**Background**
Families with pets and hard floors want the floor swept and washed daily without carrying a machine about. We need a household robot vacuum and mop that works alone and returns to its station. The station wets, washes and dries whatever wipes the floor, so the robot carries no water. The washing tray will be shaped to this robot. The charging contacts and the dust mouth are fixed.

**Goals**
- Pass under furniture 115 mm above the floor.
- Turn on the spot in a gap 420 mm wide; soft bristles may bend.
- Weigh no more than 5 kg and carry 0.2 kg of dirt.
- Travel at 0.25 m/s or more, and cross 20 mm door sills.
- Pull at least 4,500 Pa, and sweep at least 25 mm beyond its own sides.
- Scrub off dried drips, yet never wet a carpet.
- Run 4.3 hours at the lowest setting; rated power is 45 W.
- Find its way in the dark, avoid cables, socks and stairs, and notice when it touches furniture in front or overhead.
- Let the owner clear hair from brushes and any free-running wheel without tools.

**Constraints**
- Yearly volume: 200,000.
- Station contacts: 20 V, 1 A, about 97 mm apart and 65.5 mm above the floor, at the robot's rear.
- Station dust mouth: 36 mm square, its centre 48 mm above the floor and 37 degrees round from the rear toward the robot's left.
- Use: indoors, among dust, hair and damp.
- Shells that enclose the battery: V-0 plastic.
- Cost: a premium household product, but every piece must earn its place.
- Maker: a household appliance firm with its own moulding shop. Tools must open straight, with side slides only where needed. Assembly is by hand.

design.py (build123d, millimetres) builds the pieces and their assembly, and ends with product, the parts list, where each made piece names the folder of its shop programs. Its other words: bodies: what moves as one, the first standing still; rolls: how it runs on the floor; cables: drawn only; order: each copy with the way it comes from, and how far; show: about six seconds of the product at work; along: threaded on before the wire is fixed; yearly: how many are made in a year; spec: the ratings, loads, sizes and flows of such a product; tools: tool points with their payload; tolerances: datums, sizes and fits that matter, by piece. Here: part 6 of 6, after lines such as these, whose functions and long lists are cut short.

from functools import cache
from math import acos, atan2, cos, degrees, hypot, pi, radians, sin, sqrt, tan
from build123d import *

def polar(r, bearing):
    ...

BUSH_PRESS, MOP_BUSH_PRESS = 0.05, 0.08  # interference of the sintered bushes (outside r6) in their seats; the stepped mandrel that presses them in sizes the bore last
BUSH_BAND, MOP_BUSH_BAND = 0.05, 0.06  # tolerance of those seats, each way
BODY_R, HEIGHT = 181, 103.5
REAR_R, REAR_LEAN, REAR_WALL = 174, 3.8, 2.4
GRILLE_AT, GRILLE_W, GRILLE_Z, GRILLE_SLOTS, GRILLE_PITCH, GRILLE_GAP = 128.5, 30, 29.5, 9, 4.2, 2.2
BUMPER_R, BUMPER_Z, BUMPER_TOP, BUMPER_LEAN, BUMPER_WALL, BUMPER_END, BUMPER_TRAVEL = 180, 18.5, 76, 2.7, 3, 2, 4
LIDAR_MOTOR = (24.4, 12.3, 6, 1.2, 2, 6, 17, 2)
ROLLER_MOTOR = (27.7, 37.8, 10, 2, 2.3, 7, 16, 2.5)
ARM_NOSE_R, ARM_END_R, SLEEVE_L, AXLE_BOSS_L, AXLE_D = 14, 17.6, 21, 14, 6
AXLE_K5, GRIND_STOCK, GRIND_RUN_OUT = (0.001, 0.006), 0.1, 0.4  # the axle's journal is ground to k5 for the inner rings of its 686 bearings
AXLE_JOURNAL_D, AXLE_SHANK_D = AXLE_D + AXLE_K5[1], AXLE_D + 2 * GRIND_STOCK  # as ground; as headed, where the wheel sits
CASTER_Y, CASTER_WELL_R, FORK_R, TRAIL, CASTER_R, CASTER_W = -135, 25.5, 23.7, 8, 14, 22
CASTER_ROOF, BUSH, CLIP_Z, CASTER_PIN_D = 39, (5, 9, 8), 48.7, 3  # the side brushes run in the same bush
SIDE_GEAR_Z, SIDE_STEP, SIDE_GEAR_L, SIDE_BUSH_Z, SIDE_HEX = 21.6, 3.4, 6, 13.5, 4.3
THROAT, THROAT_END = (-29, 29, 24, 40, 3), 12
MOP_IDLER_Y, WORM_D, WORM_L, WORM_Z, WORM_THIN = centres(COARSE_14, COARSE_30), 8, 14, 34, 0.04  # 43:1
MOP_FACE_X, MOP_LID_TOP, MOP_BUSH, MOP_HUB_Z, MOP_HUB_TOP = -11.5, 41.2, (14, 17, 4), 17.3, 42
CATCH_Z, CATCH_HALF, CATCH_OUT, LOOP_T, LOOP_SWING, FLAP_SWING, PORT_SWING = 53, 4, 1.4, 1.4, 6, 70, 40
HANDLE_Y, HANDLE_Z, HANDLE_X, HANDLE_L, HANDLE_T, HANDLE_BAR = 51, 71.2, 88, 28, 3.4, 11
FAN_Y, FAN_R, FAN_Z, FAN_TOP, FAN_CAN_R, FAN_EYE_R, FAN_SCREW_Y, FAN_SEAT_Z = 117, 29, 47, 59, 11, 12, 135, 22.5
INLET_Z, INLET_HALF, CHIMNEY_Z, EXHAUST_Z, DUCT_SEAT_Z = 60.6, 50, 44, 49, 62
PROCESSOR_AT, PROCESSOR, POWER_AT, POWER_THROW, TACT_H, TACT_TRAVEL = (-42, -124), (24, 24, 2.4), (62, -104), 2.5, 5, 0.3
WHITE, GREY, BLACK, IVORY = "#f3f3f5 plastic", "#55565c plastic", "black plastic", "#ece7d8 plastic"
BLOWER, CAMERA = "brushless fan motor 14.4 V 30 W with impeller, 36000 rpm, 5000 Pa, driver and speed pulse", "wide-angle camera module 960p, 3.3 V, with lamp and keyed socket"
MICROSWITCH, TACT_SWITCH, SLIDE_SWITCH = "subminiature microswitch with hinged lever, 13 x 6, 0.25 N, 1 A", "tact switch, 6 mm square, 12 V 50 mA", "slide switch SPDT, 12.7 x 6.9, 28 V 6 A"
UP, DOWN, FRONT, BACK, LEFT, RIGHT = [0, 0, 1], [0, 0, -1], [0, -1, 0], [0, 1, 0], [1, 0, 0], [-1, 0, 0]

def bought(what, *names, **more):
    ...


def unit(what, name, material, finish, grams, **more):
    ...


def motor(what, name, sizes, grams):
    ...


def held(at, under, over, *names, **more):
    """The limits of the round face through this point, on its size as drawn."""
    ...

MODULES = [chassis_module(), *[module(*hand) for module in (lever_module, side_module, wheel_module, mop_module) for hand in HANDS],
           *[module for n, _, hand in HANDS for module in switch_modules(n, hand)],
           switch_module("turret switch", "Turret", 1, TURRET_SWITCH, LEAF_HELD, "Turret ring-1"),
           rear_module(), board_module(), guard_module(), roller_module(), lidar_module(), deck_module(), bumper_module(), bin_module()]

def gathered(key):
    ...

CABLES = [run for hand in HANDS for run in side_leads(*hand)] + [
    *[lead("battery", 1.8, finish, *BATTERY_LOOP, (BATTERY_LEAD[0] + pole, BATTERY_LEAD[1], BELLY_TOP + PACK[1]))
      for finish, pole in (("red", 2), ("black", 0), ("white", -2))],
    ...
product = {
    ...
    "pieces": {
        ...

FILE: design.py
        **motor("brushed DC motor 385, 14.4 V 16 W, 11400 rpm, with knurled shaft", "Roller", ROLLER_MOTOR, 76),
        **motor("brushed DC motor 300, 5 V 0.5 W, 2200 rpm", "Lidar", LIDAR_MOTOR, 21),
        **unit(BLOWER, "Fan", "PBT", BLACK, 115,
               threads=[{"male": False, "d": 3, "pitch": 0.5, "from": [0, FAN_SCREW_Y - FAN_Y, FAN_SEAT_Z],
                         "to": [0, FAN_SCREW_Y - FAN_Y, FAN_SEAT_Z + 8]}]),
        **unit(BLOWER, "Impeller", "PBT", GREY, 40),
        **unit("lithium-ion battery pack 14.4 V 5200 mAh, 4S2P 18650, with protection board, thermistor and keyed socket", "Battery",
               "lithium-ion cells", "blue plastic", 400),
        **unit("pleated F9 filter element 106 x 35 x 10", "Filter", "paper", "white paper", 8),
        **unit("nylon bristle tuft 2.4 x 52", "Tuft", "nylon bristles", "#e4e4e8 plastic", 0.5, flexible=True),
        **unit("nylon bristle strip 2.6 x 4", "Bristle strip", "nylon bristles", BLACK, 2, flexible=True),
        **unit(CAMERA, "Camera", "PC", "#77787c plastic", 14),
        **unit(CAMERA, "Lens", "glass", "#202024 plastic", 1.5),
        **unit(CAMERA, "Lamp", "PC", "#8b8c90 plastic", 0.5),
        **unit("time-of-flight laser ranging module, 5 V 1 W, with rectifier for its coil and infrared data sender", "Laser ranger", "PC", BLACK, 18),
        **unit("wireless power coil 15 mm, 12 uH, 5 V 1 W", "Induction coil", "copper", "copper", 2),
        **unit("reflective optical sensor, 3.3 V", "Speed sensor", "PC", BLACK, 0.3),
        **unit("infrared cliff sensor, 3.3 V, with keyed socket", "Cliff sensor", "PC", "#9a9ba0 plastic", 4),
        **unit("infrared proximity and beacon sensor, 3.3 V, with keyed socket", "Infrared sensor", "FR4", "green", 2),
        **unit("ultrasonic carpet sensor 14 mm, 300 kHz, 3.3 V", "Carpet sensor", "aluminium", BLACK, 4),
        **unit("three-microphone array module, 3.3 V", "Microphone array", "FR4", "green", 9),
        **unit("speaker 28 mm, 8 ohm 2 W", "Speaker", "steel", BLACK, 7),
        **unit("Hall switch for either pole, 3.3 V, 10 mT, moulded on its lead", "Bin switch", "PC", BLACK, 0.2),
        **unit("application processor module with Wi-Fi, 5 V 3 W", "Processor module", "FR4", "steel", 5),
        **bought(MICROSWITCH, "Bumper switch", "Lift switch", "Turret switch", material="PBT", finish=BLACK, grams=0.5),
        **bought(MICROSWITCH, "Bumper switch leaf", "Lift switch leaf", "Turret switch leaf", material="stainless steel 301", finish="stainless steel", grams=0.1),
        **unit(TACT_SWITCH, "Start switch", "PA6", BLACK, 0.25),
        **unit(TACT_SWITCH, "Start plunger", "POM", GREY, 0.04),
        **unit(SLIDE_SWITCH, "Power switch", "steel", "zinc steel", 1.5),
        **unit(SLIDE_SWITCH, "Power knob", "POM", "red plastic", 0.3),
    },
    "bodies": {name: members for module in MODULES for name, members in module["bodies"].items()},
    **{key: gathered(key) for key in ("joins", "joints", "limbs", "stops", "couples", "followers", "springs", "bends", "drives")},
    "rolls": {"along": FRONT, "wheels": [["left wheel", "Tyre-1"], ["right wheel", "Tyre-2"], ["caster roller", "Caster roller-1"]]},
    "tools": [{"on": "Bin-1", "at": [0, HANDLE_Y, WORM_Z], "payload_kg": 0.2}],
    "tolerances": {
        **held((AXLE_JOURNAL_D / 2, 0, -AXLE_BOSS_L / 2), AXLE_K5[0] - AXLE_K5[1], 0, "Axle", ra=0.4),
        **held(((BUSH[1] - BUSH_PRESS) / 2, CASTER_Y, CASTER_ROOF + BUSH[2] - 2), -BUSH_BAND, BUSH_BAND, "Chassis"),
        **held(((BUSH[1] - BUSH_PRESS) / 2, 0, SIDE_BUSH_Z + BUSH[2] - 2), -BUSH_BAND, BUSH_BAND, "Side case"),
        **held(((MOP_BUSH[1] - MOP_BUSH_PRESS) / 2, 0, MOP_HUB_Z + 2), -MOP_BUSH_BAND, MOP_BUSH_BAND, "Left mop case", "Right mop case"),
        **held(((MOP_BUSH[1] - MOP_BUSH_PRESS) / 2, 0, MOP_LID_TOP - 2), -MOP_BUSH_BAND, MOP_BUSH_BAND, "Left mop lid", "Right mop lid"),
    },
    "cables": CABLES,
    "order": gathered("order") + gathered("closing") + gathered("last"),
    "show": [
        {"move": {"button": TACT_TRAVEL}, "seconds": 0.3},
        {"move": {"button": 0, "lidar": 360}, "seconds": 0.5, "steady": True},
        {"move": {"roll": 300, "lidar": 1800, "fan": 3600, "roller": 2520, "left brush": -1080, "right brush": 1080, "left mop": -1080,
                  "right mop": 1080}, "seconds": 3, "steady": True},
        {"move": {"bumper": BUMPER_TRAVEL, "lidar": 1980}, "seconds": 0.4},
        {"move": {"bumper": 0, "caster": 180, "lidar": 2160}, "seconds": 0.4},
        {"move": {"roll": 150, "lidar": 2880, "fan": 5400, "roller": 3600, "left brush": -1440, "right brush": 1440, "left mop": -1440,
                  "right mop": 1440}, "seconds": 1.5, "steady": True},
    ],
    "spec": {"size": [None, None, HEIGHT], "grams": 4400, "volts": 14.4, "watts": 45, "run_hours": 4.3,
             "flows": [{"of": "air", "in": [0, 0, (THROAT[2] + THROAT[3]) / 2], "out": [*polar(REAR_R - 4, GRILLE_AT), EXHAUST_Z + 6], "bore": 12,
                        "open": {"inlet flap": FLAP_SWING}}]},
}
